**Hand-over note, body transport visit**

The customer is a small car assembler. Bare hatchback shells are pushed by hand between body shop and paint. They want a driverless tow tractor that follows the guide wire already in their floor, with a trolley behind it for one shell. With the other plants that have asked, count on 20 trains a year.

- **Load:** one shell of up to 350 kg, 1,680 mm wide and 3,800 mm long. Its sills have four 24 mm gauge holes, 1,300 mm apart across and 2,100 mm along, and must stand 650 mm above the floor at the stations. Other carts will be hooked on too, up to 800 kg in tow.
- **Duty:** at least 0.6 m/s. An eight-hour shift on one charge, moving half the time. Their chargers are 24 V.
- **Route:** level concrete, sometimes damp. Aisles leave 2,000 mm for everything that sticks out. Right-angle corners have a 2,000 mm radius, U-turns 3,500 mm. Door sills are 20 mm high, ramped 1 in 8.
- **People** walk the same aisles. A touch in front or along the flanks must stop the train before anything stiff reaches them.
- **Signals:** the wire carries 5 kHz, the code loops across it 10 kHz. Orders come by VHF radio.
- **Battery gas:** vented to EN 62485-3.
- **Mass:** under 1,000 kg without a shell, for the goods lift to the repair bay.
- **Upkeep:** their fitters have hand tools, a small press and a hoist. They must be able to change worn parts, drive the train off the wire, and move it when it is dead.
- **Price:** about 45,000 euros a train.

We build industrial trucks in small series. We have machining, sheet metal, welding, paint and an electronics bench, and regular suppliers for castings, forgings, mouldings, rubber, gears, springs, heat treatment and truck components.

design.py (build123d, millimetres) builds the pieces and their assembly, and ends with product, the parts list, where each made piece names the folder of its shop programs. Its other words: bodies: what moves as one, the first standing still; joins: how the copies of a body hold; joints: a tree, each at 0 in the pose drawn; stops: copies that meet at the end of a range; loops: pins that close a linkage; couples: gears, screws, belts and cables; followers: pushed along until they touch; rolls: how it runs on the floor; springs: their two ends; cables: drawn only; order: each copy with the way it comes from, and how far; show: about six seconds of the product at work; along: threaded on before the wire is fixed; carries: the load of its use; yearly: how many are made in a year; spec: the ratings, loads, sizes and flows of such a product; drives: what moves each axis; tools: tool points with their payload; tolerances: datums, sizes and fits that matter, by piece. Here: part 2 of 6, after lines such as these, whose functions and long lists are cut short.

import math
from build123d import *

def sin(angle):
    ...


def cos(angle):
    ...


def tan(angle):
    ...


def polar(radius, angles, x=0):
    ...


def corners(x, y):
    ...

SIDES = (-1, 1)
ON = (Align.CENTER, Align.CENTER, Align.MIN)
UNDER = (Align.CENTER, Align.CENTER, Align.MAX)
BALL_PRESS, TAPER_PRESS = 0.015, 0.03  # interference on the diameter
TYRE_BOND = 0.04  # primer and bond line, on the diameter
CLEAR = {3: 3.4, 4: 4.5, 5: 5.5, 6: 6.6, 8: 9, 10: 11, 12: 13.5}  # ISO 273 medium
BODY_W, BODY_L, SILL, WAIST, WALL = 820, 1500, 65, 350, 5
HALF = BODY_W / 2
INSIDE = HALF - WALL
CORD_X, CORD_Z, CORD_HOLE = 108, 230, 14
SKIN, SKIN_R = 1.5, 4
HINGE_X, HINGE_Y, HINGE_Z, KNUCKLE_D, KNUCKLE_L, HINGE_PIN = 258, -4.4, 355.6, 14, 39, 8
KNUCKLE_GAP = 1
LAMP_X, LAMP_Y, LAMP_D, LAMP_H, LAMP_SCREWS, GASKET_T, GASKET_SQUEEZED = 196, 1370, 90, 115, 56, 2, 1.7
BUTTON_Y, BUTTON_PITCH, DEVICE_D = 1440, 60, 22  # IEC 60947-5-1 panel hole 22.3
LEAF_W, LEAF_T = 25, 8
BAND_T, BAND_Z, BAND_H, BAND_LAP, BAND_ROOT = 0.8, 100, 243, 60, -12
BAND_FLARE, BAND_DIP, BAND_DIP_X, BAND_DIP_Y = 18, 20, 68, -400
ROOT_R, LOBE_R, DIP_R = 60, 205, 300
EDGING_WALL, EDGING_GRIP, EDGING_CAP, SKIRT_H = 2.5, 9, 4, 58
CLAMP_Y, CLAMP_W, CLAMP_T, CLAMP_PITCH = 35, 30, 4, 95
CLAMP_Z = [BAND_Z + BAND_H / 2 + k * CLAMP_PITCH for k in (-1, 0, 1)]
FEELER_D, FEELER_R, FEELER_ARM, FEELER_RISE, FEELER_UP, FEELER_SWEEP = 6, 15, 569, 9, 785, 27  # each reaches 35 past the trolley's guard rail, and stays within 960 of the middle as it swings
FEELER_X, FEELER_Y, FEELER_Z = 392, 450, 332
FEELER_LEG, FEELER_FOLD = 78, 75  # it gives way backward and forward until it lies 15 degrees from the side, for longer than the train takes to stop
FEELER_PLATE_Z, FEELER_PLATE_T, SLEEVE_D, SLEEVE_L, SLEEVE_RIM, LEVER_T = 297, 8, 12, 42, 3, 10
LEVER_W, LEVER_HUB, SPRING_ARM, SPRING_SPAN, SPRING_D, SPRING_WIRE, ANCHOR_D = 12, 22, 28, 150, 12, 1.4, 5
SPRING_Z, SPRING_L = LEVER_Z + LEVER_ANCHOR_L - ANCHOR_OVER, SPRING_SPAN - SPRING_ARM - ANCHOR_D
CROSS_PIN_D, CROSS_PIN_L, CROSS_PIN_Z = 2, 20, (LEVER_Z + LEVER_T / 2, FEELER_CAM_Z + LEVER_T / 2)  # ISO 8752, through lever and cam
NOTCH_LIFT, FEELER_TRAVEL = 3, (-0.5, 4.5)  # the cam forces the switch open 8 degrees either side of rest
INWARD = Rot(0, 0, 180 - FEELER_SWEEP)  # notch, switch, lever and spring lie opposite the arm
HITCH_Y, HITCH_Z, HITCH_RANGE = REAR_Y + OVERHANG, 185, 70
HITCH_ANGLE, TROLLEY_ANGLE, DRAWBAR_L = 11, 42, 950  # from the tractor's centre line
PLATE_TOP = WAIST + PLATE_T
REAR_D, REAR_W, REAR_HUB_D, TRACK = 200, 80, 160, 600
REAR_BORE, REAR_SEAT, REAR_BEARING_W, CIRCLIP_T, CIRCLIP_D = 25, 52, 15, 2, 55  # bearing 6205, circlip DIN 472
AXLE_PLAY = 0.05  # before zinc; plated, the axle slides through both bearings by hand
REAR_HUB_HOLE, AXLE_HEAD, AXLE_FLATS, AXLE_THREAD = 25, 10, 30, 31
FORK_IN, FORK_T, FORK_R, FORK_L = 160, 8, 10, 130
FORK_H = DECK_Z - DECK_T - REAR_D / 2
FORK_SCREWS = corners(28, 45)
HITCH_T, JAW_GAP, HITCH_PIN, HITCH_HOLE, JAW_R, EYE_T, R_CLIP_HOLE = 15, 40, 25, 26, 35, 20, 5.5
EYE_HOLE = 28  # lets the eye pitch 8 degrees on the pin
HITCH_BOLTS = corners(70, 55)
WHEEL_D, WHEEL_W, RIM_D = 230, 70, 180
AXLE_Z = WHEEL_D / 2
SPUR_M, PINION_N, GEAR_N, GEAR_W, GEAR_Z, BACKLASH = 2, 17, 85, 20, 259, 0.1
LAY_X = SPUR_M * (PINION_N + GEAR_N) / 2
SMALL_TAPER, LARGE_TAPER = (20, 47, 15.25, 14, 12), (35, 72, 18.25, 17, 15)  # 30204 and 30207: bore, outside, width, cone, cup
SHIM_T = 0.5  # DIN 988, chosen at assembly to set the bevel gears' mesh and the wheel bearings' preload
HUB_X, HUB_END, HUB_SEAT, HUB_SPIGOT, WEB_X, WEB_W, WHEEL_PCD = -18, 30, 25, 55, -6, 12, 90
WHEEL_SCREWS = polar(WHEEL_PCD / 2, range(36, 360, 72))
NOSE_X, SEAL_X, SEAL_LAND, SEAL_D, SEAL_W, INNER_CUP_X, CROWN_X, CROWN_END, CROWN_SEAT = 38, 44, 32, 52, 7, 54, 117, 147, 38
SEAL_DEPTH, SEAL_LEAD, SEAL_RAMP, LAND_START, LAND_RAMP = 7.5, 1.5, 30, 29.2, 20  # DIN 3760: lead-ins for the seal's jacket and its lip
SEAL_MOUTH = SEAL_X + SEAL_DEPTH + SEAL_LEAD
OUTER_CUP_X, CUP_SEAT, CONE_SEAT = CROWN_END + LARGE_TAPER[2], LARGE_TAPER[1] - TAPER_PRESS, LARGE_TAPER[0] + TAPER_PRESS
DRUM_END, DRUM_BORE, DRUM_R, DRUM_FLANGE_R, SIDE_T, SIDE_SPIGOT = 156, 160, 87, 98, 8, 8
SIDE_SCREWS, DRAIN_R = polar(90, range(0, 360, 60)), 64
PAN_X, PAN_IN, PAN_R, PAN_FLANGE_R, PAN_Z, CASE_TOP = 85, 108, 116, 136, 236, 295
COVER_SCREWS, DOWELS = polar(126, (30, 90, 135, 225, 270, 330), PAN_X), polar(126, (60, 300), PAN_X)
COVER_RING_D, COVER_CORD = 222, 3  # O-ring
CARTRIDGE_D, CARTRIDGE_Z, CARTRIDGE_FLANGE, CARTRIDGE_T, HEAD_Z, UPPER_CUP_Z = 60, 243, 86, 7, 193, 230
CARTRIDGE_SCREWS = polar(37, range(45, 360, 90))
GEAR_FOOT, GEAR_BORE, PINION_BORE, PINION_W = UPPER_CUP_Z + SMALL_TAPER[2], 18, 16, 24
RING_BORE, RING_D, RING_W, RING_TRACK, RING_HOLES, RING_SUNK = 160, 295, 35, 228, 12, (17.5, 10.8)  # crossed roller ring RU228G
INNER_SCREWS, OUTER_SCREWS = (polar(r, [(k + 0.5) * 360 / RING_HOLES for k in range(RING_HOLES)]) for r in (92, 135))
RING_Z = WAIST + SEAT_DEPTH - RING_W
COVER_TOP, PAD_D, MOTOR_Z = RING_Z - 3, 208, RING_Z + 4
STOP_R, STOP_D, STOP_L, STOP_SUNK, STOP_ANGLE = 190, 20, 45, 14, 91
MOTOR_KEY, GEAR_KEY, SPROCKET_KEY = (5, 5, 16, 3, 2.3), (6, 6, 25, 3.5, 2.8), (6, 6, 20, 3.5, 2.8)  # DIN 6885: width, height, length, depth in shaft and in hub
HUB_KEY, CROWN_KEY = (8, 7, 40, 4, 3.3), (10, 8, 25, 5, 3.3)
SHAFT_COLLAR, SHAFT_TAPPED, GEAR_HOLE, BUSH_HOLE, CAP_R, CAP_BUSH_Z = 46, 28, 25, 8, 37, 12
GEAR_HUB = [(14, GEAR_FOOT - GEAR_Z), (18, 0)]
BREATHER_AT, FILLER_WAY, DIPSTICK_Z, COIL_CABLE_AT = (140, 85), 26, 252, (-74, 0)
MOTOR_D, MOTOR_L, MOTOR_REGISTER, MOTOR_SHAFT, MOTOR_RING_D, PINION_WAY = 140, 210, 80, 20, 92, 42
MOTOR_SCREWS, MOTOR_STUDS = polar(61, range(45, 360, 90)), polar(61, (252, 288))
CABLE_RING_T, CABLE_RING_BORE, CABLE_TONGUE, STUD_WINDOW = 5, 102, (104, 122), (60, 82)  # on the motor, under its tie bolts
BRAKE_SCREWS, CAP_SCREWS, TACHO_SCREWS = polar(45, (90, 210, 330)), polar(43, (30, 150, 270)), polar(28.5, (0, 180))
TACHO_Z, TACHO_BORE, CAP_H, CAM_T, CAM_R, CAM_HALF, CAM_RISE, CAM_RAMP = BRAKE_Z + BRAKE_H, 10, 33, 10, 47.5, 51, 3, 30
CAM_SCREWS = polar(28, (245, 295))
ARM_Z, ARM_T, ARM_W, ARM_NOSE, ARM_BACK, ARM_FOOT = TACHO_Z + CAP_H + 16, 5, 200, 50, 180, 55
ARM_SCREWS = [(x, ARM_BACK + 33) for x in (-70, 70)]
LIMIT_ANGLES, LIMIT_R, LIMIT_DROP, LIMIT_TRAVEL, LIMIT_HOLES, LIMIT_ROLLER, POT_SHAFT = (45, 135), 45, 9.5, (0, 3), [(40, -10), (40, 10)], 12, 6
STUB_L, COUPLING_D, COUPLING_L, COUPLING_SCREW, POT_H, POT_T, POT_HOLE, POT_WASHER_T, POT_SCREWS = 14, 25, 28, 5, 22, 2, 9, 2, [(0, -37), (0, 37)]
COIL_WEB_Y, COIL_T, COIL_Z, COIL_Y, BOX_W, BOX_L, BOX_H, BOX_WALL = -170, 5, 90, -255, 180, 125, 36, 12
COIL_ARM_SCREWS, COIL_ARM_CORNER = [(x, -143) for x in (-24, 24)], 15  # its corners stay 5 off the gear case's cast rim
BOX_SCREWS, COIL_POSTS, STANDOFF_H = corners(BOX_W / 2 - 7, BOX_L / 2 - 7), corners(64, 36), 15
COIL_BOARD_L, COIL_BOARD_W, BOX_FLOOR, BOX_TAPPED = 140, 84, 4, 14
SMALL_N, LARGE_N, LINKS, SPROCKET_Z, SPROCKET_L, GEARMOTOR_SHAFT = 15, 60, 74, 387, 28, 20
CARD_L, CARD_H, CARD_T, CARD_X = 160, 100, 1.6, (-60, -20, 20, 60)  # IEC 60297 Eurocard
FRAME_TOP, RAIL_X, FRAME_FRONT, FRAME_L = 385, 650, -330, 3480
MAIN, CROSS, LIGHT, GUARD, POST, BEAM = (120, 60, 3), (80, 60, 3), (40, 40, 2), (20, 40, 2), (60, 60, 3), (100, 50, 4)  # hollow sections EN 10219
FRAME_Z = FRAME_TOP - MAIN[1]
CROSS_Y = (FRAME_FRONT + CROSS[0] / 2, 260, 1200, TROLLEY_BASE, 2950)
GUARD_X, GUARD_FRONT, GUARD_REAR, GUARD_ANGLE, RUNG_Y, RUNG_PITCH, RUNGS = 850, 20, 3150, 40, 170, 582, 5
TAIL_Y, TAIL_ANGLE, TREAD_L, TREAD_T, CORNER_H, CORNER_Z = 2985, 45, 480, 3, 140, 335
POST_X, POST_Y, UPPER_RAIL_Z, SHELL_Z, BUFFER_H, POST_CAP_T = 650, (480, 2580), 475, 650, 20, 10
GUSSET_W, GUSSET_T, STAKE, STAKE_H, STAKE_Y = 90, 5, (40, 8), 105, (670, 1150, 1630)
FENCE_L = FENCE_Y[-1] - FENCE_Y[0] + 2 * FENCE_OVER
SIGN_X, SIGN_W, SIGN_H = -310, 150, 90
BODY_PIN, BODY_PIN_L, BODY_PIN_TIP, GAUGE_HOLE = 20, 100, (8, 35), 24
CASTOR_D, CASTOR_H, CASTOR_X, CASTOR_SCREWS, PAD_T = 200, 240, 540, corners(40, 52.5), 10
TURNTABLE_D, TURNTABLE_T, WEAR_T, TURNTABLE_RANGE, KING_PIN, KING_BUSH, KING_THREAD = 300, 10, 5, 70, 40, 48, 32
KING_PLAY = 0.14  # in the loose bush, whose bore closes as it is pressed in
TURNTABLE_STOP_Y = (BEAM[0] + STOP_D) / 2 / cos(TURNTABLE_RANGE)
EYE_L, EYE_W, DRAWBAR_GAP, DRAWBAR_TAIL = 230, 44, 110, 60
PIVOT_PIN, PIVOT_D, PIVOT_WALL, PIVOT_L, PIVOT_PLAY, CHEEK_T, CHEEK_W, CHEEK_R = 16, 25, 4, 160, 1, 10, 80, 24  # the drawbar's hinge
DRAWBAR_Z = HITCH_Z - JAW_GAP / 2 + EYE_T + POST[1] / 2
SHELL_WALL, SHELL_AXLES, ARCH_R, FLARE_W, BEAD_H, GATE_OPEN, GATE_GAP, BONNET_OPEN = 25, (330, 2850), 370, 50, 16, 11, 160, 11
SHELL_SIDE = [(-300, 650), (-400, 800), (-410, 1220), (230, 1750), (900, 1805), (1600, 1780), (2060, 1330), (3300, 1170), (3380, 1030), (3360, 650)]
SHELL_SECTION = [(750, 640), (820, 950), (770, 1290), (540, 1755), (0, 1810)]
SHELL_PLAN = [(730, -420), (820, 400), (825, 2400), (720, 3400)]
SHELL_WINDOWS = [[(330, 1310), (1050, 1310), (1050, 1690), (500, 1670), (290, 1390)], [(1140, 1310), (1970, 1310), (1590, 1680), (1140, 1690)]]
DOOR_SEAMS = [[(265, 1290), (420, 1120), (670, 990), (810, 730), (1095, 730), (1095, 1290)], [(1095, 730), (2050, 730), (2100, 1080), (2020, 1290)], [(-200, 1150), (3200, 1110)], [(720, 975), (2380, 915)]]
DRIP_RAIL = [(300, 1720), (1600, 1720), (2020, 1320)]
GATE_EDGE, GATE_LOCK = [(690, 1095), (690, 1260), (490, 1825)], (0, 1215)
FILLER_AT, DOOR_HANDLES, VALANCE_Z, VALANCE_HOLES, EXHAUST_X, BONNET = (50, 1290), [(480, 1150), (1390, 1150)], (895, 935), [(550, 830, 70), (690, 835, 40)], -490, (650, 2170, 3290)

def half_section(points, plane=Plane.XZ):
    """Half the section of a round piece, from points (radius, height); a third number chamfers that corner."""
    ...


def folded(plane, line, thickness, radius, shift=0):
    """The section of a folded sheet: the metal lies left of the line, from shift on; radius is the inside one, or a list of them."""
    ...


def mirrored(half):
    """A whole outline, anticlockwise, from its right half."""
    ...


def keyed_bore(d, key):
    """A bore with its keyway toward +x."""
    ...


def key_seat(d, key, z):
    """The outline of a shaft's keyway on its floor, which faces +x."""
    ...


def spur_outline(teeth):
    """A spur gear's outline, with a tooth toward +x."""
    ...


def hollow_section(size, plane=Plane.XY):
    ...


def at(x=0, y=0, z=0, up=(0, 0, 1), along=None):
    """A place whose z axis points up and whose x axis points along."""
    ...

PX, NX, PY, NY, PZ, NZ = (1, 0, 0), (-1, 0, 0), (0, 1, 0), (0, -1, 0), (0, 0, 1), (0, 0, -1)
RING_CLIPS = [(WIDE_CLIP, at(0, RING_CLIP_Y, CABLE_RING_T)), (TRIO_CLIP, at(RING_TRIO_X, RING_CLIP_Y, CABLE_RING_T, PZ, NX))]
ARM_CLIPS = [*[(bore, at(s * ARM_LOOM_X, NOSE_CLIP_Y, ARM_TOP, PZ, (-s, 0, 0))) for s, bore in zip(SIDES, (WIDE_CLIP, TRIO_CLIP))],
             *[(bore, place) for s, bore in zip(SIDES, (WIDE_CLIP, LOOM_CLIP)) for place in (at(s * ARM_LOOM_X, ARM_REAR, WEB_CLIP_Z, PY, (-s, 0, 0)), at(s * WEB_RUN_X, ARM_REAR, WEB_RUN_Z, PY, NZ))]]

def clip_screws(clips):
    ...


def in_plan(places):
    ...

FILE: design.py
def make_knuckle():
    bore = HINGE_PIN / 2 + 0.15
    with BuildPart() as knuckle:
        revolve(half_section([(bore, 0, 0.5), (KNUCKLE_D / 2, 0, 0.5), (KNUCKLE_D / 2, KNUCKLE_L, 0.5), (bore, KNUCKLE_L, 0.5)]), Axis.Z)
    return knuckle.part


def make_hinge_leaf():
    """Welded to the frame or the hood; a knuckle is welded to its edge."""
    with BuildPart() as leaf:
        Box(KNUCKLE_L, LEAF_W, LEAF_T, align=ON)
    return leaf.part


HINGE_GRIP = 2 * KNUCKLE_L + KNUCKLE_GAP + 0.5


def headed_pin(d, grip, clip, width):
    """With a groove for a DIN 6799 clip."""
    r, head, end = d / 2, 0.375 * d, grip + 0.44 * d
    with BuildPart() as pin:
        revolve(half_section([(0, -head), (1.5 * r, -head, 0.5), (1.5 * r, 0), (r, 0), (r, grip), (clip / 2, grip), (clip / 2, grip + width + 0.05), (r, grip + width + 0.05), (r, end, 0.5), (0, end)]), Axis.Z)
    return pin.part


def make_hinge_pin():
    return headed_pin(HINGE_PIN, HINGE_GRIP, 6, 0.7)


def make_pivot_pin():
    return headed_pin(PIVOT_PIN, PIVOT_GRIP, 12, 1.3)


def make_lamp_gasket():
    with BuildPart() as gasket:
        Cylinder(LAMP_D / 2, GASKET_T, align=ON)
        Hole(DEVICE_D / 2)
        with GridLocations(LAMP_SCREWS, 0, 2, 1):
            Hole(CLEAR[5] / 2)
    return gasket.part


# ---------------------------------------------------------------- bumper and feelers

def band_line(start=None):
    """The corners of the band's outer face; with start, only from so far along its flare."""
    root, flare = Vector(HALF + BAND_T, BAND_ROOT), Vector(sin(BAND_FLARE), -cos(BAND_FLARE))
    dip, across = Vector(BAND_DIP_X, BAND_DIP_Y), Vector(sin(BAND_DIP), cos(BAND_DIP))
    lobe = root + flare * ((dip - root).dot(across) / flare.dot(across))
    half = [dip, lobe, root + flare * start] if start else [dip, lobe, root, Vector(root.X, BAND_LAP)]
    return [(-p.X, p.Y) for p in half[::-1]] + [(p.X, p.Y) for p in half]


def make_band():
    """As fitted. The strip is flat between its two root bends: it is sprung into a bow, and the cords pull the dip in with 44 N each."""
    with BuildPart() as band:
        extrude(folded(Plane.XY, band_line(), BAND_T, [ROOT_R, LOBE_R, DIP_R, DIP_R, LOBE_R, ROOT_R]), BAND_H)
        with BuildSketch(Plane.YZ):
            with Locations([(CLAMP_Y, z - BAND_Z) for z in CLAMP_Z]):
                Circle(CLEAR[5] / 2)
        extrude(amount=BODY_W, both=True, mode=Mode.SUBTRACT)
        with Locations(at(0, BAND_DIP_Y, CORD_Z - BAND_Z, NY)):
            Hole(CLEAR[6] / 2, 5)
    return band.part


def edging(lip):
    """A channel profile that grips the band's edge, which is z = 0, and lies along it; below it hangs a lip."""
    line, radii = band_line(20), [LOBE_R, DIP_R, DIP_R, LOBE_R]
    with BuildPart() as strip:
        extrude(folded(Plane.XY.offset(-EDGING_CAP), line, BAND_T + 2 * EDGING_WALL, [r - EDGING_WALL for r in radii], -EDGING_WALL), EDGING_CAP + EDGING_GRIP)
        if lip:
            extrude(folded(Plane.XY, line, BAND_T + 2, [r - 1 for r in radii], -1), -lip)
        extrude(folded(Plane.XY, band_line(15), BAND_T - 0.3, [r + 0.15 for r in radii], 0.15), EDGING_GRIP, mode=Mode.SUBTRACT)
    return strip.part


def make_top_edging():
    return edging(0)


def make_skirt():
    return edging(SKIRT_H)


def make_clamp_bar():
    with BuildPart() as bar:
        with BuildSketch():
            RectangleRounded(BAND_H, CLAMP_W, 4)
        extrude(amount=CLAMP_T)
        with GridLocations(CLAMP_PITCH, 0, 3, 1):
            Hole(CLEAR[5] / 2)
    return bar.part


FEELER_ELBOW = (FEELER_ARM * cos(FEELER_RISE), FEELER_ARM * sin(FEELER_RISE))


def make_feeler():
    """Its short leg is the pivot."""
    with BuildPart() as feeler:
        with BuildLine(Plane.XZ):
            FilletPolyline((0, -FEELER_LEG), (0, 0), FEELER_ELBOW, (FEELER_ELBOW[0], FEELER_ELBOW[1] + FEELER_UP), radius=FEELER_R)
        with BuildSketch(Plane.XY.offset(-FEELER_LEG)):
            Circle(FEELER_D / 2)
        sweep()
        with Locations([at(0, 0, z - FEELER_Z, PY) for z in CROSS_PIN_Z]):
            Cylinder(CROSS_PIN_D / 2, 2 * FEELER_D, mode=Mode.SUBTRACT)
    return feeler.part


ROLLER_AT = Pos(LEVER_HUB / 2 - NOTCH_LIFT, 0)  # the front of the switch's roller, at rest in the cam's notch


def make_feeler_plate():
    """The pivot is the origin, +x meets the side wall."""
    wall = INSIDE - FEELER_X
    with BuildPart() as plate:
        with BuildSketch() as outline:
            Polygon((wall, -25), (wall, 60), *in_plan([INWARD * Pos(SPRING_SPAN + 12, y) for y in (-12, 12)]), (-20, -25), align=None)
            fillet(outline.vertices().filter_by(lambda v: v.X < 0), 8)
        extrude(amount=FEELER_PLATE_T)
        Hole(SLEEVE_D / 2)
        with Locations(INWARD * Pos(SPRING_SPAN, 0)):
            Hole(ANCHOR_D / 2)
        with Locations([INWARD * ROLLER_AT * Pos(hole) for hole in LIMIT_HOLES]):
            Hole(CLEAR[4] / 2)
    return plate.part


def make_feeler_sleeve():
    r, bore = SLEEVE_D / 2 + 0.02, FEELER_D / 2 + 0.05
    with BuildPart() as sleeve:
        revolve(half_section([(bore, SLEEVE_RIM - SLEEVE_L, 0.3), (r - 0.2, SLEEVE_RIM - SLEEVE_L, 0.5), (r - 0.2, -FEELER_PLATE_T - 1), (r, -FEELER_PLATE_T), (r, 0), (9, 0), (9, SLEEVE_RIM, 0.5), (bore, SLEEVE_RIM, 0.3)]), Axis.Z)
    return sleeve.part


def make_feeler_cam():
    """Bears the feeler on its sleeve. The switch's roller centres it in the notch, and is forced out by a swing either way."""
    apex = LEVER_HUB / 2 - NOTCH_LIFT + LIMIT_ROLLER / 2 * (1 - 1 / cos(CAM_RAMP))
    with BuildPart() as cam:
        with BuildSketch():
            Circle(LEVER_HUB / 2)
            Polygon((apex, 0), *polar(LEVER_HUB, (CAM_RAMP - 90, 90 - CAM_RAMP), apex), align=None, mode=Mode.SUBTRACT)
        extrude(amount=LEVER_T)
        Hole(FEELER_D / 2 + 0.025)
        with Locations(at(0, 0, LEVER_T / 2, PY)):
            Hole(CROSS_PIN_D / 2)
    return cam.part


def make_feeler_lever():
    """Under the sleeve; its spring draws it back to dead centre from both sides."""
    with BuildPart() as lever:
        with BuildSketch():
            Circle(LEVER_HUB / 2)
            SlotCenterPoint((SPRING_ARM / 2, 0), (0, 0), LEVER_W)
        extrude(amount=LEVER_T)
        Hole(FEELER_D / 2 + 0.025)
        with Locations((SPRING_ARM, 0)):
            Hole(ANCHOR_D / 2)
        with Locations(at(0, 0, LEVER_T / 2, PY)):
            Hole(CROSS_PIN_D / 2)
    return lever.part


def make_feeler_spring():
    with BuildPart() as spring:
        Cylinder(SPRING_D / 2, SPRING_L, align=ON)
        Hole(SPRING_D / 2 - SPRING_WIRE)
    return spring.part


# ---------------------------------------------------------------- rear wheels and hitch

def make_fork():
    """The axle runs along x through the origin."""
    out, boss = FORK_IN / 2 + FORK_T, 28
    with BuildPart() as fork:
        extrude(folded(Plane.XZ, [(out, -boss), (out, FORK_H), (-out, FORK_H), (-out, -boss)], FORK_T, FORK_R), FORK_L / 2, both=True)
        with BuildSketch(Plane.YZ) as side:
            Polygon(*mirrored([(boss, -boss), (FORK_L / 2, FORK_H - 55), (FORK_L / 2, FORK_H + 1)]), align=None)
            fillet(side.vertices().group_by(Axis.Y)[0], 15)
            Circle(REAR_BORE / 2 + 0.25, mode=Mode.SUBTRACT)
        extrude(amount=out + 1, both=True, mode=Mode.INTERSECT)
        with Locations([(x, y, FORK_H) for x, y in FORK_SCREWS]):
            Hole(4, FORK_T)  # M8
    return fork.part


def make_rear_hub():
    """Two circlips in its bore are the bearings' shoulders."""
    w, r, inner, groove = REAR_W / 2, (REAR_SEAT - BALL_PRESS) / 2, REAR_W / 2 - REAR_BEARING_W, CIRCLIP_T + 0.15
    half = [((REAR_HUB_D - TYRE_BOND) / 2, w, 2), (r, w, 0.8), (r, inner), (CIRCLIP_D / 2, inner), (CIRCLIP_D / 2, inner - groove), (r, inner - groove)]
    with BuildPart() as hub:
        revolve(half_section(half + [(p[0], -p[1], *p[2:]) for p in half[::-1]]), Axis.Z)
        with PolarLocations(56, 10):
            Hole(REAR_HUB_HOLE / 2)
    return hub.part


def spacer(length):
    with BuildPart() as tube:
        revolve(half_section([(12.6, 0, 0.3), (16, 0, 0.3), (16, length, 0.3), (12.6, length, 0.3)]), Axis.Z)
    return tube.part


def make_inner_spacer():
    return spacer(REAR_W - 2 * REAR_BEARING_W)


def make_outer_spacer():
    return spacer((FORK_IN - REAR_W) / 2)


AXLE_GRIP = FORK_IN + 2 * FORK_T


def make_rear_axle():
    r, shank = (REAR_BORE - AXLE_PLAY) / 2, AXLE_GRIP - 2
    with BuildPart() as axle:
        revolve(half_section([(0, -AXLE_HEAD), (18, -AXLE_HEAD, 1), (18, 0), (r, 0), (r, shank, 1), (10, shank), (10, shank + AXLE_THREAD, 1.5), (0, shank + AXLE_THREAD)]), Axis.Z)  # M20
        with GridLocations(0, AXLE_FLATS + 10, 1, 2):
            Box(40, 10, 2 * AXLE_HEAD, mode=Mode.SUBTRACT)
    return axle.part


def make_hitch_plate():
    with BuildPart() as plate:
        with BuildSketch():
            RectangleRounded(2 * HITCH_BOLTS[2][0] + 44, 2 * HITCH_BOLTS[2][1] + 44, 12)
        extrude(amount=HITCH_T)
        with Locations(HITCH_BOLTS):
            Hole(CLEAR[12] / 2)
    return plate.part


HITCH_STOPS = [(s * p.X, p.Y) for s in SIDES for p in [Vector((EYE_W + STOP_D) / 2, 45).rotate(Axis.Z, -HITCH_RANGE)]]


def make_hitch_jaw():
    with BuildPart() as jaw:
        with BuildSketch() as outline:
            Polygon(*mirrored([(70, BODY_L - SKIN + HITCH_T - HITCH_Y), (70, 0), (25, JAW_R)]), align=None)
            fillet(outline.vertices().filter_by(lambda v: v.Y > -1), 20)
        extrude(amount=HITCH_T)
        Hole(HITCH_HOLE / 2)
    return jaw.part


def make_jaw_post():
    """Two stand between the jaws, and stop the tow eye."""
    with BuildPart() as post:
        Cylinder(STOP_D / 2, JAW_GAP)
    return post.part


HITCH_GRIP = JAW_GAP + 2 * HITCH_T


def make_hitch_pin():
    r = HITCH_PIN / 2
    with BuildPart() as pin:
        revolve(half_section([(0, -HITCH_GRIP - 22), (r, -HITCH_GRIP - 22, 3), (r, 0), (20, 0), (20, 25, 3), (0, 25)]), Axis.Z)
        with Locations(at(0, 0, -HITCH_GRIP - 8, PX)):
            Hole(R_CLIP_HOLE / 2)
    return pin.part


# ---------------------------------------------------------------- trolley

def tube(size, length):
    with BuildPart() as bar:
        extrude(hollow_section(size), length)
    return bar.part


CROSS_L = 2 * RAIL_X - MAIN[0]
RUNG_L = GUARD_X - GUARD[0] / 2 - RAIL_X - MAIN[0] / 2
POST_L = SHELL_Z - BUFFER_H - POST_CAP_T - FRAME_TOP
BEAM_Z = CASTOR_H + PAD_T
BEAM_L = 2 * CASTOR_X + 120
UPPER_RAIL_L = POST_Y[1] - POST_Y[0] - POST[0]
DRAWBAR_TUBE_L = DRAWBAR_L - DRAWBAR_GAP + DRAWBAR_TAIL
PIVOT_GRIP = PIVOT_L + PIVOT_PLAY + 2 * CHEEK_T + 0.5
BEAM_EDGE = (BEAM[0] / 2 - 2 * BEAM[2], BEAM_Z + 2 * BEAM[2] - DRAWBAR_Z)  # the centre of the axle beam's rounded edge, from the drawbar's hinge
DRAWBAR_PITCH = math.degrees(math.acos((POST[1] / 2 + 2 * BEAM[2]) / math.hypot(*BEAM_EDGE)) - math.atan2(*BEAM_EDGE))  # until the drawbar meets that edge: slopes of 11 % either way
GUARD_TAIL_L = RUNG_L / cos(TAIL_ANGLE)
GUARD_NOSE_L = (GUARD_X - RAIL_X - MAIN[0] / 2) / sin(GUARD_ANGLE)


def make_main_rail():
    return tube(MAIN, FRAME_L)


def make_cross_member():
    return tube(CROSS, CROSS_L)


def mitred(length, start, end):
    """A length of guard tube whose ends are cut at angles about its y axis."""
    with BuildPart() as bar:
        extrude(hollow_section(GUARD, Plane.XY.offset(-GUARD[0])), length + 2 * GUARD[0])
        split(bisect_by=Plane((0, 0, 0), z_dir=(-sin(start), 0, cos(start))), keep=Keep.TOP)
        split(bisect_by=Plane((0, 0, length), z_dir=(-sin(end), 0, cos(end))), keep=Keep.BOTTOM)
    return bar.part


def make_guard_rail():
    return mitred(GUARD_REAR - GUARD_FRONT, -GUARD_ANGLE / 2, 0)


def make_guard_nose():
    return mitred(GUARD_NOSE_L, GUARD_ANGLE - 90, GUARD_ANGLE / 2)


def make_rung():
    return tube(LIGHT, RUNG_L)


def make_post():
    return tube(POST, POST_L)


def make_upper_rail():
    return tube(LIGHT, UPPER_RAIL_L)


def make_leg():
    return tube(POST, FRAME_Z - BEAM_Z)


def make_axle_beam():
    return tube(BEAM, BEAM_L)


def make_drawbar():
    with BuildPart() as bar:
        extrude(hollow_section(POST), DRAWBAR_TUBE_L)
        with Locations(at(0, 0, DRAWBAR_TUBE_L - DRAWBAR_TAIL, PX)):
            Hole(PIVOT_D / 2)
    return bar.part


def make_pivot_sleeve():
    """Welded through the drawbar: it lets the drawbar pitch, and steers the bogie."""
    with BuildPart() as sleeve:
        Cylinder(PIVOT_D / 2, PIVOT_L, align=ON)
        Hole(PIVOT_D / 2 - PIVOT_WALL)
    return sleeve.part


def make_pivot_cheek():
    """Hangs under the axle beam; the pin is the origin, y is the height."""
    with BuildPart() as cheek:
        with BuildSketch() as outline:
            Polygon(*mirrored([(CHEEK_R, -CHEEK_R), (CHEEK_W / 2, BEAM_Z - DRAWBAR_Z)]), align=None)
            fillet(outline.vertices().group_by(Axis.Y)[0], 18)
        extrude(amount=CHEEK_T)
        Hole(PIVOT_PIN / 2 + 0.25)
    return cheek.part


def make_guard_tail():
    return mitred(GUARD_TAIL_L, TAIL_ANGLE, TAIL_ANGLE)


def make_corner_post():
    return tube(POST, CORNER_H)


TREAD_W = RUNG_L + GUARD[0] - 5


def make_tread_plate():
    with BuildPart() as plate:
        Box(TREAD_W, TREAD_L, TREAD_T, align=ON)
    return plate.part


def make_post_gusset():
    with BuildPart() as gusset:
        with BuildSketch():
            Polygon(*mirrored([(GUSSET_W / 2, 0), (POST[0] / 2 - 4, POST_L - 10)]), align=None)
        extrude(amount=GUSSET_T)
    return gusset.part


def make_stake():
    with BuildPart() as bar:
        Box(*STAKE, STAKE_H, align=ON)
    return bar.part


def make_fence_rail():
    with BuildPart() as bar:
        Box(*STAKE, FENCE_L, align=ON)
    return bar.part


def make_number_plate():
    with BuildPart() as plate:
        with BuildSketch() as outline:
            Rectangle(SIGN_W, SIGN_H, align=(Align.CENTER, Align.MIN))
            fillet(outline.vertices().group_by(Axis.Y)[-1], 8)
        extrude(amount=TREAD_T)
    return plate.part


def make_post_cap():
    with BuildPart() as cap:
        with BuildSketch():
            RectangleRounded(POST[0] + 10, POST[1] + 10, 8)
        extrude(amount=POST_CAP_T)
        Hole(BODY_PIN / 2 + 0.1)
    return cap.part


def make_body_pin():
    """Welded into a post's cap from below; its cone finds a gauge hole in the shell's sill."""
    r = BODY_PIN / 2
    with BuildPart() as pin:
        revolve(half_section([(0, 0), (r, 0, 3), (r, BODY_PIN_L - BODY_PIN_TIP[1]), (BODY_PIN_TIP[0] / 2, BODY_PIN_L), (0, BODY_PIN_L)]), Axis.Z)
    return pin.part


def make_castor_pad():
    with BuildPart() as pad:
        with BuildSketch():
            RectangleRounded(120, 150, 10)
        extrude(amount=PAD_T)
        with Locations(CASTOR_SCREWS):
            Hole(5)  # M10
        Hole(5.5)  # vent
    return pad.part


BOLSTER_HOLES = [(x, y + (CROSS_Y[0] + CROSS_Y[1]) / 2) for x, y in corners(130, 200)]  # hold it on the mill and in the welding jig


def bolster_blank():
    with BuildPart() as blank:
        with BuildSketch():
            with Locations((0, (CROSS_Y[0] + CROSS_Y[1]) / 2)):
                RectangleRounded(TURNTABLE_D + 20, CROSS_Y[1] - CROSS_Y[0] + 40, 15)
        extrude(amount=TURNTABLE_T)
        Hole(KING_BUSH / 2 - 2)
    return blank.part


def make_bolster():
    with BuildPart() as plate:
        add(bolster_blank())
        Hole(KING_BUSH / 2)  # H7
        with Locations((0, TURNTABLE_STOP_Y)):
            Hole(STOP_D / 2 + 0.05)
        with Locations(BOLSTER_HOLES):
            Hole(CLEAR[6] / 2)
    return plate.part


def make_turntable():
    with BuildPart() as disc:
        Cylinder(TURNTABLE_D / 2, TURNTABLE_T, align=ON)
        Hole(KING_PIN / 2 + 0.05)
    return disc.part


def make_wear_disc():
    with BuildPart() as disc:
        Cylinder(TURNTABLE_D / 2 - 5, WEAR_T, align=ON)
        Hole(KING_PIN / 2 + 0.25)
    return disc.part


KING_PIN_L = 2 * TURNTABLE_T + WEAR_T + 5  # leaves 1 of end play over the bush's flange


def make_king_pin():
    """Welded into the turntable from below, in its chamfer, and dressed flush."""
    r = (KING_PIN - KING_PLAY) / 2
    with BuildPart() as pin:
        revolve(half_section([(0, 0), (r, 0, 5), (r, KING_PIN_L, 0.8), (10, KING_PIN_L), (10, KING_PIN_L + KING_THREAD, 1.5), (0, KING_PIN_L + KING_THREAD)]), Axis.Z)  # M20
    return pin.part


def make_king_bush():
    r = KING_BUSH / 2 + 0.025
    with BuildPart() as bush:
        revolve(half_section([(KING_PIN / 2, -TURNTABLE_T, 0.5), (r, -TURNTABLE_T, 0.5), (r, 0), (30, 0), (30, 4, 0.5), (KING_PIN / 2, 4, 0.5)]), Axis.Z)
    return bush.part


def make_tow_eye():
    with BuildPart() as eye:
        with BuildSketch():
            Circle(JAW_R)
            Rectangle(EYE_W, EYE_L, align=(Align.CENTER, Align.MIN))
        extrude(amount=EYE_T)
        Hole(EYE_HOLE / 2)
    return eye.part


def shell_form(inset):
    """The room that the body shell takes, less a wall."""
    with BuildPart() as form:
        for plane, outline, radius, mode in ((Plane.YZ, SHELL_SIDE, 110, Mode.ADD), (Plane.XZ, mirrored(SHELL_SECTION), 90, Mode.INTERSECT), (Plane.XY, mirrored(SHELL_PLAN), 130, Mode.INTERSECT)):
            with BuildSketch(plane) as view:
                Polygon(*outline, align=None)
                fillet(view.vertices(), radius)
                if inset:
                    offset(amount=-inset)
            extrude(amount=4000, both=True, mode=mode)
    return form.part


GATE_HINGE = (0, SHELL_SIDE[3][0] + 40, SHELL_SIDE[3][1] - 5)


def tailgate():
    """As it lies when shut."""
    with BuildPart() as gate:
        add(shell_form(0))
        add(shell_form(SHELL_WALL), mode=Mode.SUBTRACT)
        with BuildSketch(Plane.XZ.offset(14 - GATE_HINGE[1])) as outline:
            Polygon(*mirrored([(x - 14, z + 8) for x, z in GATE_EDGE]), align=None)
            fillet(outline.vertices().group_by(Axis.Y)[0], 60)
            with BuildSketch(mode=Mode.PRIVATE) as glass:
                Polygon(*mirrored([(580, 1290), (440, 1680)]), align=None)
                fillet(glass.vertices(), 45)
            add(glass.sketch, mode=Mode.SUBTRACT)
            with Locations(GATE_LOCK):
                Circle(15, mode=Mode.SUBTRACT)
        extrude(amount=800, mode=Mode.INTERSECT)
    return gate.part


def strokes(lines, width):
    """Lines in the shell's side view, drawn to a width."""
    with BuildSketch(Plane.YZ) as sketch:
        for a, b in [pair for line in lines for pair in zip(line, line[1:])]:
            SlotCenterPoint((Vector(a) + Vector(b)) / 2, a, width)
    return sketch.sketch


def shell_beads():
    """The wheel arches' flares and the roof's drip rails."""
    with BuildPart() as beads:
        with BuildSketch(Plane.YZ.offset(POST_X + 50)):
            with Locations([(y, SHELL_Z + 10) for y in SHELL_AXLES]):
                Circle(ARCH_R + FLARE_W)
            with Locations((0, SHELL_Z + 100)):
                Rectangle(8000, 1000, align=(Align.CENTER, Align.MIN), mode=Mode.INTERSECT)
        extrude(amount=200)
        extrude(Pos(SHELL_SECTION[3][0] - 20, 0, 0) * strokes([DRIP_RAIL], BEAD_H), 400)
        mirror(about=Plane.YZ)
        add(shell_form(-BEAD_H), mode=Mode.INTERSECT)
    return beads.part


def bonnet_room(gap):
    """The bonnet's outline, a gap wider, from the wings' height up."""
    with BuildPart() as room:
        with BuildSketch(Plane.XY.offset(SHELL_SIDE[7][1] - 60)):
            with Locations((0, (BONNET[1] + BONNET[2]) / 2)):
                RectangleRounded(2 * (BONNET[0] + gap), BONNET[2] - BONNET[1] + 2 * gap, 60 + gap)
        extrude(amount=250)
    return room.part


def swung(hinge, angle):
    return Pos(hinge) * Rot(angle, 0, 0) * Pos(-Vector(hinge))

def make_shell():
    """Pressings and flanges inside are left out"""
    inside, bonnet_hinge = shell_form(SHELL_WALL), (0, BONNET[1], SHELL_SIDE[6][1] - SHELL_WALL)
    bonnet = (shell_form(0) - inside) & bonnet_room(-5)
    with BuildPart() as shell:
        add(shell_form(0))
        add(shell_beads())
        add([inside, bonnet_room(5)], mode=Mode.SUBTRACT)
        with BuildSketch(Plane.XZ.offset(-GATE_HINGE[1])) as opening:
            Polygon(*mirrored(GATE_EDGE), align=None)
            fillet(opening.vertices().group_by(Axis.Y)[0], 60)
        extrude(amount=800, mode=Mode.SUBTRACT)
        with BuildSketch(Plane.XZ.offset(-1560)) as windscreen:
            Polygon(*mirrored([(660, 1360), (470, 1700)]), align=None)
            fillet(windscreen.vertices(), 60)
        extrude(amount=-600, mode=Mode.SUBTRACT)
        with BuildSketch(Plane.XZ.offset(250)):
            with Locations([(s * 500, 1030) for s in SIDES]):
                RectangleRounded(340, 90, 15)  # tail lamp openings
            for x, z, size in VALANCE_HOLES:
                with Locations([(s * x, z) for s in SIDES]):
                    Rectangle(size, size)  # for the bumper's irons
            with Locations((EXHAUST_X, SHELL_Z + 15)):
                Circle(50)
        extrude(amount=200, mode=Mode.SUBTRACT)
        with BuildSketch(Plane.YZ.offset(POST_X)):
            with Locations(FILLER_AT):
                RectangleRounded(130, 130, 25)
        extrude(amount=200, mode=Mode.SUBTRACT)
        with BuildSketch(Plane.YZ) as windows:
            for window in SHELL_WINDOWS:
                Polygon(*window, align=None)
            fillet(windows.vertices(), 25)
        extrude(amount=900, both=True, mode=Mode.SUBTRACT)
        with BuildSketch(Plane.YZ.offset(POST_X + 135), Plane.YZ.offset(-POST_X - 135)):
            with Locations([(y, SHELL_Z + 10) for y in SHELL_AXLES]):
                Circle(ARCH_R)
        extrude(amount=95, both=True, mode=Mode.SUBTRACT)
        with BuildSketch(Plane.YZ, mode=Mode.PRIVATE) as seams:
            add(Plane.YZ.to_local_coords(strokes(DOOR_SEAMS, 10)))
            with Locations(DOOR_HANDLES):
                SlotOverall(130, 60)
            with Locations([(SHELL_SIDE[1][0], z) for z in VALANCE_Z]):
                Rectangle(300, 12)
        add(extrude(seams.sketch, 900, both=True, mode=Mode.PRIVATE) - shell_form(6), mode=Mode.SUBTRACT)
        with Locations([(s * POST_X, y, SHELL_Z) for s in SIDES for y in POST_Y]):
            Cylinder(GAUGE_HOLE / 2, 2 * BODY_PIN_L, mode=Mode.SUBTRACT)  # gauge holes in the sills
        with Locations(Pos(0, -GATE_GAP, 0) * swung(GATE_HINGE, -GATE_OPEN)):
            add(tailgate())
        with Locations(swung(bonnet_hinge, BONNET_OPEN)):
            add(bonnet)
        with Locations([(s * 320, GATE_HINGE[1] - GATE_GAP / 2, GATE_HINGE[2] - 5) for s in SIDES]):
            Box(50, GATE_GAP + 90, 18)  # the tailgate's hinges
        with Locations([(s * 500, *bonnet_hinge[1:]) for s in SIDES]):
            Box(50, 70, 18)  # the bonnet's hinges
    return shell.part


# ---------------------------------------------------------------- drive unit

def case_outside():
    """The gear case's cast outside: the spur gears' pan, the column under it, and the crown wheel's drum."""
    flange = CASE_TOP - CASE_FLANGE
    with BuildPart() as body:
        revolve(half_section([(0, PAN_Z), (PAN_R - 10, PAN_Z), (PAN_R, PAN_Z + 10), (PAN_R, flange - 5), (PAN_R + 3, flange - 2), (PAN_FLANGE_R, flange), (PAN_FLANGE_R, CASE_TOP), (0, CASE_TOP)], Plane.XZ.shift_origin((PAN_X, 0, 0))), Axis((PAN_X, 0, 0), PZ))
        with BuildSketch(Plane.YZ):
            Polygon(*mirrored([(0, PAN_Z + 1), (150, PAN_Z + 1 + 150 * tan(2)), (150, CASE_TOP)]), align=None)  # draft under the pan
        extrude(amount=300, both=True, mode=Mode.INTERSECT)
        revolve(half_section([(0, 180), (42, 180), (42, 218), (54, PAN_Z + 5), (0, PAN_Z + 5)], Plane.XZ.shift_origin((LAY_X, 0, 0))), Axis((LAY_X, 0, 0), PZ))
        revolve(half_section([(0, NOSE_X), (44, NOSE_X + 2), (46, 58), (DRUM_R - 4, 72), (DRUM_R, 78), (DRUM_R, DRUM_END - 23), (DRUM_R + 3, DRUM_END - 20), (DRUM_FLANGE_R, DRUM_END - 19), (DRUM_FLANGE_R, DRUM_END), (0, DRUM_END)], Plane((0, 0, AXLE_Z), PY, NZ)), Axis((0, 0, AXLE_Z), PX))
        seams = body.edges().filter_by(lambda e: e.geom_type not in (GeomType.CIRCLE, GeomType.LINE) and abs(e.center().Y) < 60)
        fillet(seams, 3)  # where the column meets pan and drum
    return body.part


PAN_ROOM = [(50, CARTRIDGE_Z + 3), (PAN_IN - 4, CARTRIDGE_Z + 5.5), (PAN_IN, CARTRIDGE_Z + 9.5)]
DRUM_ROOM = [(38, 68), (DRUM_BORE / 2 - 5, 80), (DRUM_BORE / 2 - 2, 84)]
INNER_CUP_RELIEF, LIP_D, CASE_TAPPED, CARTRIDGE_DEPTH, SIDE_SEAT, CASE_FLANGE = 62, 44, 14, 70, 10, 12


def make_gear_case():
    cup, seal, bore = CUP_SEAT / 2, SEAL_D / 2, DRUM_BORE / 2
    with BuildPart() as case:
        add(case_outside())
        revolve(half_section([(0, PAN_ROOM[0][1]), *PAN_ROOM, (PAN_IN, CASE_TOP), (0, CASE_TOP)], Plane.XZ.shift_origin((PAN_X, 0, 0))), Axis((PAN_X, 0, 0), PZ), mode=Mode.SUBTRACT)
        revolve(half_section([(0, 0), (LIP_D / 2, 0), (LIP_D / 2, SEAL_X), (seal, SEAL_X), (seal, SEAL_X + SEAL_DEPTH), (seal + SEAL_LEAD * tan(SEAL_RAMP), SEAL_MOUTH),
                              (INNER_CUP_RELIEF / 2, SEAL_MOUTH), (INNER_CUP_RELIEF / 2, INNER_CUP_X - SHIM_T), (cup, INNER_CUP_X - SHIM_T), (cup, DRUM_ROOM[0][1]),
                              *DRUM_ROOM, (bore - 2, DRUM_END - SIDE_SEAT), (bore, DRUM_END - SIDE_SEAT), (bore, DRUM_END, 1), (bore + 2, DRUM_END), (bore + 2, DRUM_END + 1), (0, DRUM_END + 1)], Plane((0, 0, AXLE_Z), PY, NZ)), Axis((0, 0, AXLE_Z), PX), mode=Mode.SUBTRACT)
        with Locations((LAY_X, 0, CARTRIDGE_Z)):
            Cylinder(CARTRIDGE_FLANGE / 2 + 1, 20, align=ON, mode=Mode.SUBTRACT)
            Cylinder(CARTRIDGE_D / 2, CARTRIDGE_DEPTH, align=UNDER, mode=Mode.SUBTRACT)  # H7
            with Locations(CARTRIDGE_SCREWS):
                Cylinder(3, CASE_TAPPED, align=UNDER, mode=Mode.SUBTRACT)  # M6
        with Locations((0, 0, CASE_TOP)):
            with Locations(*COVER_SCREWS, *DOWELS):
                Cylinder(4, 20, align=UNDER, mode=Mode.SUBTRACT)  # M8, and 8 H7 for the dowels
        with Locations(at(DRUM_END, 0, AXLE_Z, PX, PY)):
            with Locations(SIDE_SCREWS):
                Cylinder(3, CASE_TAPPED, align=UNDER, mode=Mode.SUBTRACT)  # M6
    return case.part


REGISTER_DEPTH, RACE_TAPPED, COVER_SUNK, COIL_CABLE_HOLE, CORD_GROOVE = 3, 18.5, (14, 8.5), 7, (4, 2.3)


def cover_plate(stock=0):
    """The cover's cast plate with its draft, and with stock under it."""
    with BuildPart() as plate:
        with BuildSketch(Plane.XY.offset(-stock)) as outline:
            Circle(PAD_D / 2 + 4)
            with Locations((PAN_X, 0)):
                Circle(PAN_FLANGE_R)
            with Locations((0, COIL_WEB_Y + 12)):
                Rectangle(80, 100, align=(Align.CENTER, Align.MIN))  # tongue for the coil arm
            fillet(outline.vertices().filter_by(lambda v: v.Y < -100 or v.Y > 0), 11)
        extrude(amount=COVER_TOP - CASE_TOP + stock)
        draft(plate.faces().filter_by(Plane.XY, reverse=True), Plane.XY, 1.2)
    return plate.part


def cover_spigot(stock=0):
    """Centres the slewing ring; the mill's jaws hold it by its two flats."""
    with BuildSketch() as outline:
        Circle(RING_BORE / 2 - 0.02 + stock)
        Rectangle(PAD_D, MOTOR_D + 2 + 2 * stock, mode=Mode.INTERSECT)
    return outline.sketch


def cord_groove(bore):
    """The plan of a groove for an O-ring that seals on a face."""
    with BuildSketch() as groove:
        Circle((bore + COVER_CORD + CORD_GROOVE[0]) / 2)
        Circle((bore + COVER_CORD - CORD_GROOVE[0]) / 2, mode=Mode.SUBTRACT)
    return groove.sketch


def make_gear_cover():
    """Closes the pan, and carries the slewing ring and the motor, which lifts out with its pinion. No screw's hole reaches the oil. Its underside is z = 0."""
    top, pad, boss = COVER_TOP - CASE_TOP, RING_Z - CASE_TOP, MOTOR_Z - CASE_TOP
    with BuildPart() as cover:
        add(cover_plate())
        Cylinder(PAD_D / 2, pad, align=ON)
        extrude(cover_spigot(), boss)
        Hole(PINION_WAY / 2)
        with Locations((0, 0, boss)):
            Hole(MOTOR_REGISTER / 2 + 0.02, REGISTER_DEPTH)
            with Locations(MOTOR_SCREWS):
                Hole(3, CASE_TAPPED)  # M6
        with Locations([(x, y, pad) for x, y in INNER_SCREWS]):
            Hole(5, RACE_TAPPED)  # M10
        with Locations(BREATHER_AT):
            Hole(5)  # M10
        with Locations([(x, y, top) for x, y in COVER_SCREWS]):
            CounterBoreHole(CLEAR[8] / 2, COVER_SUNK[0] / 2, COVER_SUNK[1])
        with Locations(*DOWELS, *COIL_ARM_SCREWS):
            Hole(4)  # 8 H7, and M8
        with Locations(COIL_CABLE_AT):
            Hole(COIL_CABLE_HOLE / 2)
        with Locations((STOP_R, 0, top)):
            Hole(STOP_D / 2, STOP_SUNK)
        extrude(Pos(PAN_X, 0) * cord_groove(COVER_RING_D), CORD_GROOVE[1], mode=Mode.SUBTRACT)
        extrude(Pos(0, 0, boss) * cord_groove(MOTOR_RING_D), -CORD_GROOVE[1], mode=Mode.SUBTRACT)
    return cover.part


SIDE_GROOVE = DRUM_BORE - 3.9  # O-ring 156 x 2.5


def make_side_cover():
    """z runs along the wheel's shaft from the drum's face."""
    spigot, cup, seat = DRUM_BORE / 2 - 0.03, CUP_SEAT / 2, OUTER_CUP_X + SHIM_T - DRUM_END
    with BuildPart() as cover:
        revolve(half_section([(0, seat + 3), (31, seat + 3), (31, seat), (cup, seat), (cup, -SIDE_SPIGOT, 1), (spigot, -SIDE_SPIGOT, 1), (spigot, -5.5), (SIDE_GROOVE / 2, -5.5), (SIDE_GROOVE / 2, -2.2), (spigot, -2.2), (spigot, 0),
                              (DRUM_FLANGE_R, 0), (DRUM_FLANGE_R, SIDE_T, 1), (48, SIDE_T), (45, seat + 10), (0, seat + 10)]), Axis.Z)
        with Locations(SIDE_SCREWS):
            Hole(CLEAR[6] / 2)
        with Locations((0, -DRAIN_R)):
            Hole(5)  # M10
    return cover.part


def make_cartridge():
    """Holds the bevel pinion's two bearings; z = 0 is its flange's underside."""
    r, cup, foot, lower, upper = CARTRIDGE_D / 2 - 0.015, (SMALL_TAPER[1] - TAPER_PRESS) / 2, HEAD_Z + 3 - CARTRIDGE_Z, HEAD_Z + SMALL_TAPER[2] - CARTRIDGE_Z, UPPER_CUP_Z - CARTRIDGE_Z
    with BuildPart() as sleeve:
        revolve(half_section([(cup, foot, 0.5), (r, foot, 1), (r, 0), (CARTRIDGE_FLANGE / 2, 0), (CARTRIDGE_FLANGE / 2, CARTRIDGE_T, 0.5), (cup, CARTRIDGE_T, 0.8), (cup, upper), (20, upper), (20, lower), (cup, lower)]), Axis.Z)
        with Locations(CARTRIDGE_SCREWS):
            Hole(CLEAR[6] / 2)
    return sleeve.part


HUB_KEY_X, CROWN_KEY_X, SHAFT_END = (HUB_X + HUB_END) / 2, (CROWN_X + CROWN_END) / 2, HUB_X + 1


def make_wheel_shaft():
    """z is the distance from the wheel's middle."""
    cone, seat, land, hub, crown = INNER_CUP_X + LARGE_TAPER[2], CONE_SEAT / 2, SEAL_LAND / 2, HUB_SEAT / 2 - 0.01, CROWN_SEAT / 2
    with BuildPart() as shaft:
        revolve(half_section([(0, SHAFT_END), (hub, SHAFT_END, 1), (hub, HUB_END), (LAND_START / 2, HUB_END), (land, HUB_END + (land - LAND_START / 2) / tan(LAND_RAMP)), (land, INNER_CUP_X),
                              (seat, INNER_CUP_X, 0.8), (seat, cone), (SHAFT_COLLAR / 2, cone, 0.5), (SHAFT_COLLAR / 2, CROWN_X, 0.5), (crown, CROWN_X),
                              (crown, CROWN_END - 0.5, 0.5), (seat, CROWN_END - 0.5), (seat, OUTER_CUP_X - 1, 1), (0, OUTER_CUP_X - 1)]), Axis.Z)
        extrude(key_seat(HUB_SEAT, HUB_KEY, HUB_KEY_X), 10, mode=Mode.SUBTRACT)
        extrude(key_seat(CROWN_SEAT, CROWN_KEY, CROWN_KEY_X), 10, mode=Mode.SUBTRACT)
        with Locations((0, 0, SHAFT_END)):
            Cylinder(5, SHAFT_TAPPED, align=ON, mode=Mode.SUBTRACT)  # M10
    return shaft.part


def make_wheel_hub():
    bore, spigot = HUB_SEAT / 2, HUB_SPIGOT / 2 - 0.03
    with BuildPart() as hub:
        revolve(half_section([(bore, HUB_X, 0.5), (spigot, HUB_X, 1), (spigot, WEB_X), (57, WEB_X, 0.5), (57, WEB_X + 15, 1), (27, WEB_X + 15), (25, HUB_END), (bore, HUB_END, 0.5)]), Axis.Z)
        extrude(keyed_bore(HUB_SEAT, HUB_KEY), HUB_END, both=True, mode=Mode.SUBTRACT)
        with Locations(WHEEL_SCREWS):
            Hole(5)  # M10
    return hub.part


def make_drive_rim():
    r, w, dish = (RIM_D - TYRE_BOND) / 2, WHEEL_W / 2, RIM_D / 2 - 9
    with BuildPart() as rim:
        revolve(half_section([(HUB_SPIGOT / 2, WEB_X - WEB_W), (dish, WEB_X - WEB_W, 3), (dish, -w, 1), (r, -w, 2), (r, w, 2), (dish, w, 1), (dish, WEB_X, 3), (HUB_SPIGOT / 2, WEB_X, 1)]), Axis.Z)
        with Locations(WHEEL_SCREWS):
            Hole(CLEAR[10] / 2)
    return rim.part


def make_motor_pinion():
    with BuildPart() as pinion:
        extrude(spur_outline(PINION_N), PINION_W)
        extrude(keyed_bore(PINION_BORE, MOTOR_KEY), PINION_W, mode=Mode.SUBTRACT)
    return pinion.part


def make_spur_gear():
    with BuildPart() as gear:
        extrude(spur_outline(GEAR_N), GEAR_W)
        revolve(half_section([(0, GEAR_HUB[0][1]), *GEAR_HUB, (0, 0)]), Axis.Z)
        extrude(keyed_bore(GEAR_BORE, GEAR_KEY), GEAR_W, both=True, mode=Mode.SUBTRACT)
        with PolarLocations(54, 8):
            Hole(GEAR_HOLE / 2)
    return gear.part


def make_sprocket_spacer():
    """Stands on the slewing ring's inner race, and centres the large sprocket."""
    height, spigot, bore = SPROCKET_Z - RING_Z - RING_W, RING_BORE / 2 - 0.03, MOTOR_D / 2 + 7
    with BuildPart() as ring:
        revolve(half_section([(bore, -4), (spigot, -4, 0.8), (spigot, 0), (PAD_D / 2, 0, 0.5), (PAD_D / 2, height, 0.5), (spigot, height), (spigot, height + 5, 0.8), (bore, height + 5)]), Axis.Z)
        with Locations(INNER_SCREWS):
            Hole(CLEAR[10] / 2)
    return ring.part


def make_cable_ring():
    """Lies on the motor under its tie bolts. Its tongue carries the clips that keep the free loops' pull off studs, brake and bushes."""
    with BuildPart() as ring:
        with BuildSketch() as outline:
            Circle(MOTOR_D / 2)
            Rectangle(*CABLE_TONGUE, align=(Align.CENTER, Align.MAX))
            Circle(CABLE_RING_BORE / 2, mode=Mode.SUBTRACT)
            Rectangle(*STUD_WINDOW, align=(Align.CENTER, Align.MAX), mode=Mode.SUBTRACT)
            fillet(outline.vertices().filter_by(lambda v: v.Y < -MOTOR_D / 2), 6)
        extrude(amount=CABLE_RING_T)
        with Locations(MOTOR_SCREWS):
            Hole(CLEAR[6] / 2)
        with Locations(clip_screws(RING_CLIPS)):
            Hole(2.5)  # M5
    return ring.part


def make_tacho_cap():
    """Covers the tachometer, and carries the limit cam and a stub for the potentiometer's coupling."""
    stub = POT_SHAFT / 2 - 0.02
    with BuildPart() as cap:
        revolve(half_section([(33, 0), (50, 0), (50, 5, 0.5), (CAP_R, 5), (CAP_R, CAP_H, 1), (stub, CAP_H), (stub, CAP_H + STUB_L, 0.5), (0, CAP_H + STUB_L), (0, CAP_H - 8), (33, CAP_H - 8)]), Axis.Z)
        with Locations(CAP_SCREWS):
            Hole(CLEAR[4] / 2)
        with Locations([(x, y, CAP_H) for x, y in CAM_SCREWS]):
            Hole(2, 8)  # M4
        with Locations(at(0, 0, CAP_BUSH_Z, NY)):
            Cylinder(BUSH_HOLE / 2, 40, align=ON, mode=Mode.SUBTRACT)
    return cap.part


def make_limit_cam():
    """Opens a switch one degree past the steering's range, four before the hard stop."""
    ramp = math.degrees(CAM_RISE / tan(CAM_RAMP) / CAM_R)
    with BuildPart() as cam:
        with BuildSketch():
            with BuildLine():
                top = CenterArc((0, 0), CAM_R, 270 - CAM_HALF, 2 * CAM_HALF)
                feet = polar(CAM_R - CAM_RISE, (270 + CAM_HALF + ramp, 270 - CAM_HALF - ramp))
                Polyline(top @ 1, feet[0], (0, 0), feet[1], top @ 0)
            make_face()
            Circle(COUPLING_D / 2 + 3, mode=Mode.SUBTRACT)
        extrude(amount=CAM_T)
        with Locations(CAM_SCREWS):
            Hole(CLEAR[4] / 2)
    return cam.part


LIMIT_PLACES = [Rot(0, 0, a) * Pos(LIMIT_R, 0, 0) for a in LIMIT_ANGLES]


def make_sensor_arm():
    """Reaches from the drive plate over the motor; the steering axis is its z axis."""
    height = ARM_Z - PLATE_TOP
    with BuildPart() as arm:
        extrude(folded(Plane.YZ, [(-ARM_NOSE, height), (ARM_BACK, height), (ARM_BACK, 0), (ARM_BACK + ARM_FOOT, 0)], ARM_T, ARM_T), ARM_W / 2, both=True)
        with BuildSketch(Plane.XY.offset(height)):
            Circle(COUPLING_D / 2 + 4)
            with Locations([place * Pos(x, y) for place in LIMIT_PLACES for x, y in LIMIT_HOLES]):
                SlotOverall(10, 5)  # the limit switches are set along these
        extrude(amount=ARM_T, mode=Mode.SUBTRACT)
        with Locations(ARM_SCREWS):
            Hole(CLEAR[8] / 2)
        with Locations(POT_SCREWS):
            Hole(2.5)  # M5
        with Locations(clip_screws(ARM_CLIPS)):
            Hole(2.5, ARM_T)  # M5
    return arm.part


def make_pot_bracket():
    """Its wide holes let it be centred on the stub below; the coupling's screws are reached through its open side."""
    half = [(-POT_SCREWS[1][1] - 11, 0), (-22, 0), (-22, POT_H - POT_T)]
    with BuildPart() as bracket:
        extrude(folded(Plane.YZ, mirrored(half), POT_T, POT_T), 18, both=True)
        Hole(5.1)
        with Locations(POT_SCREWS):
            Hole(POT_HOLE / 2)
    return bracket.part


def make_coil_arm():
    """Hangs from the gear cover, and is the coil box's lid."""
    height, neck = CASE_TOP - COIL_Z, 90
    with BuildPart() as arm:
        extrude(folded(Plane.YZ, [(COIL_Y, 0), (COIL_WEB_Y, 0), (COIL_WEB_Y, height - COIL_T), (COIL_WEB_Y + 40, height - COIL_T)], COIL_T, 8), neck / 2, both=True)
        chamfer(arm.edges().filter_by(Axis.Z).group_by(Axis.Y)[-1], COIL_ARM_CORNER)
        with BuildSketch():
            with Locations((0, COIL_Y)):
                RectangleRounded(BOX_W, BOX_L, 8)
        extrude(amount=COIL_T)
        with Locations(COIL_ARM_SCREWS):
            Hole(CLEAR[8] / 2)
        with Locations((0, COIL_Y)):
            with Locations(BOX_SCREWS):
                Hole(CLEAR[4] / 2)
            with Locations(COIL_POSTS):
                Hole(CLEAR[3] / 2)
            with Locations(COIL_GLAND_AT):
                Hole(BUSH_HOLE / 2)
    return arm.part


COIL_GLAND_AT, COIL_PLUG_AT = (-46, 30), (-20, 30)  # the lead's crimped contacts are threaded through cover and bush before they go into their plug


def coil_box_outline():
    with BuildSketch() as outline:
        RectangleRounded(BOX_W, BOX_L, 8)
    return outline.sketch


def coil_box_pocket():
    with BuildSketch() as outline:
        RectangleRounded(BOX_W - 2 * BOX_WALL, BOX_L - 2 * BOX_WALL + 4, 12)
    return outline.sketch


def make_coil_box():
    with BuildPart() as box:
        extrude(coil_box_outline(), -BOX_H)
        extrude(coil_box_pocket(), BOX_FLOOR - BOX_H, mode=Mode.SUBTRACT)
        with Locations(BOX_SCREWS):
            Hole(2, BOX_TAPPED)  # M4
    return box.part


def make_coil_board():
    with BuildPart() as board:
        Box(COIL_BOARD_L, COIL_BOARD_W, CARD_T, align=ON)
        with Locations(COIL_POSTS):
            Hole(1.6)
    return board.part
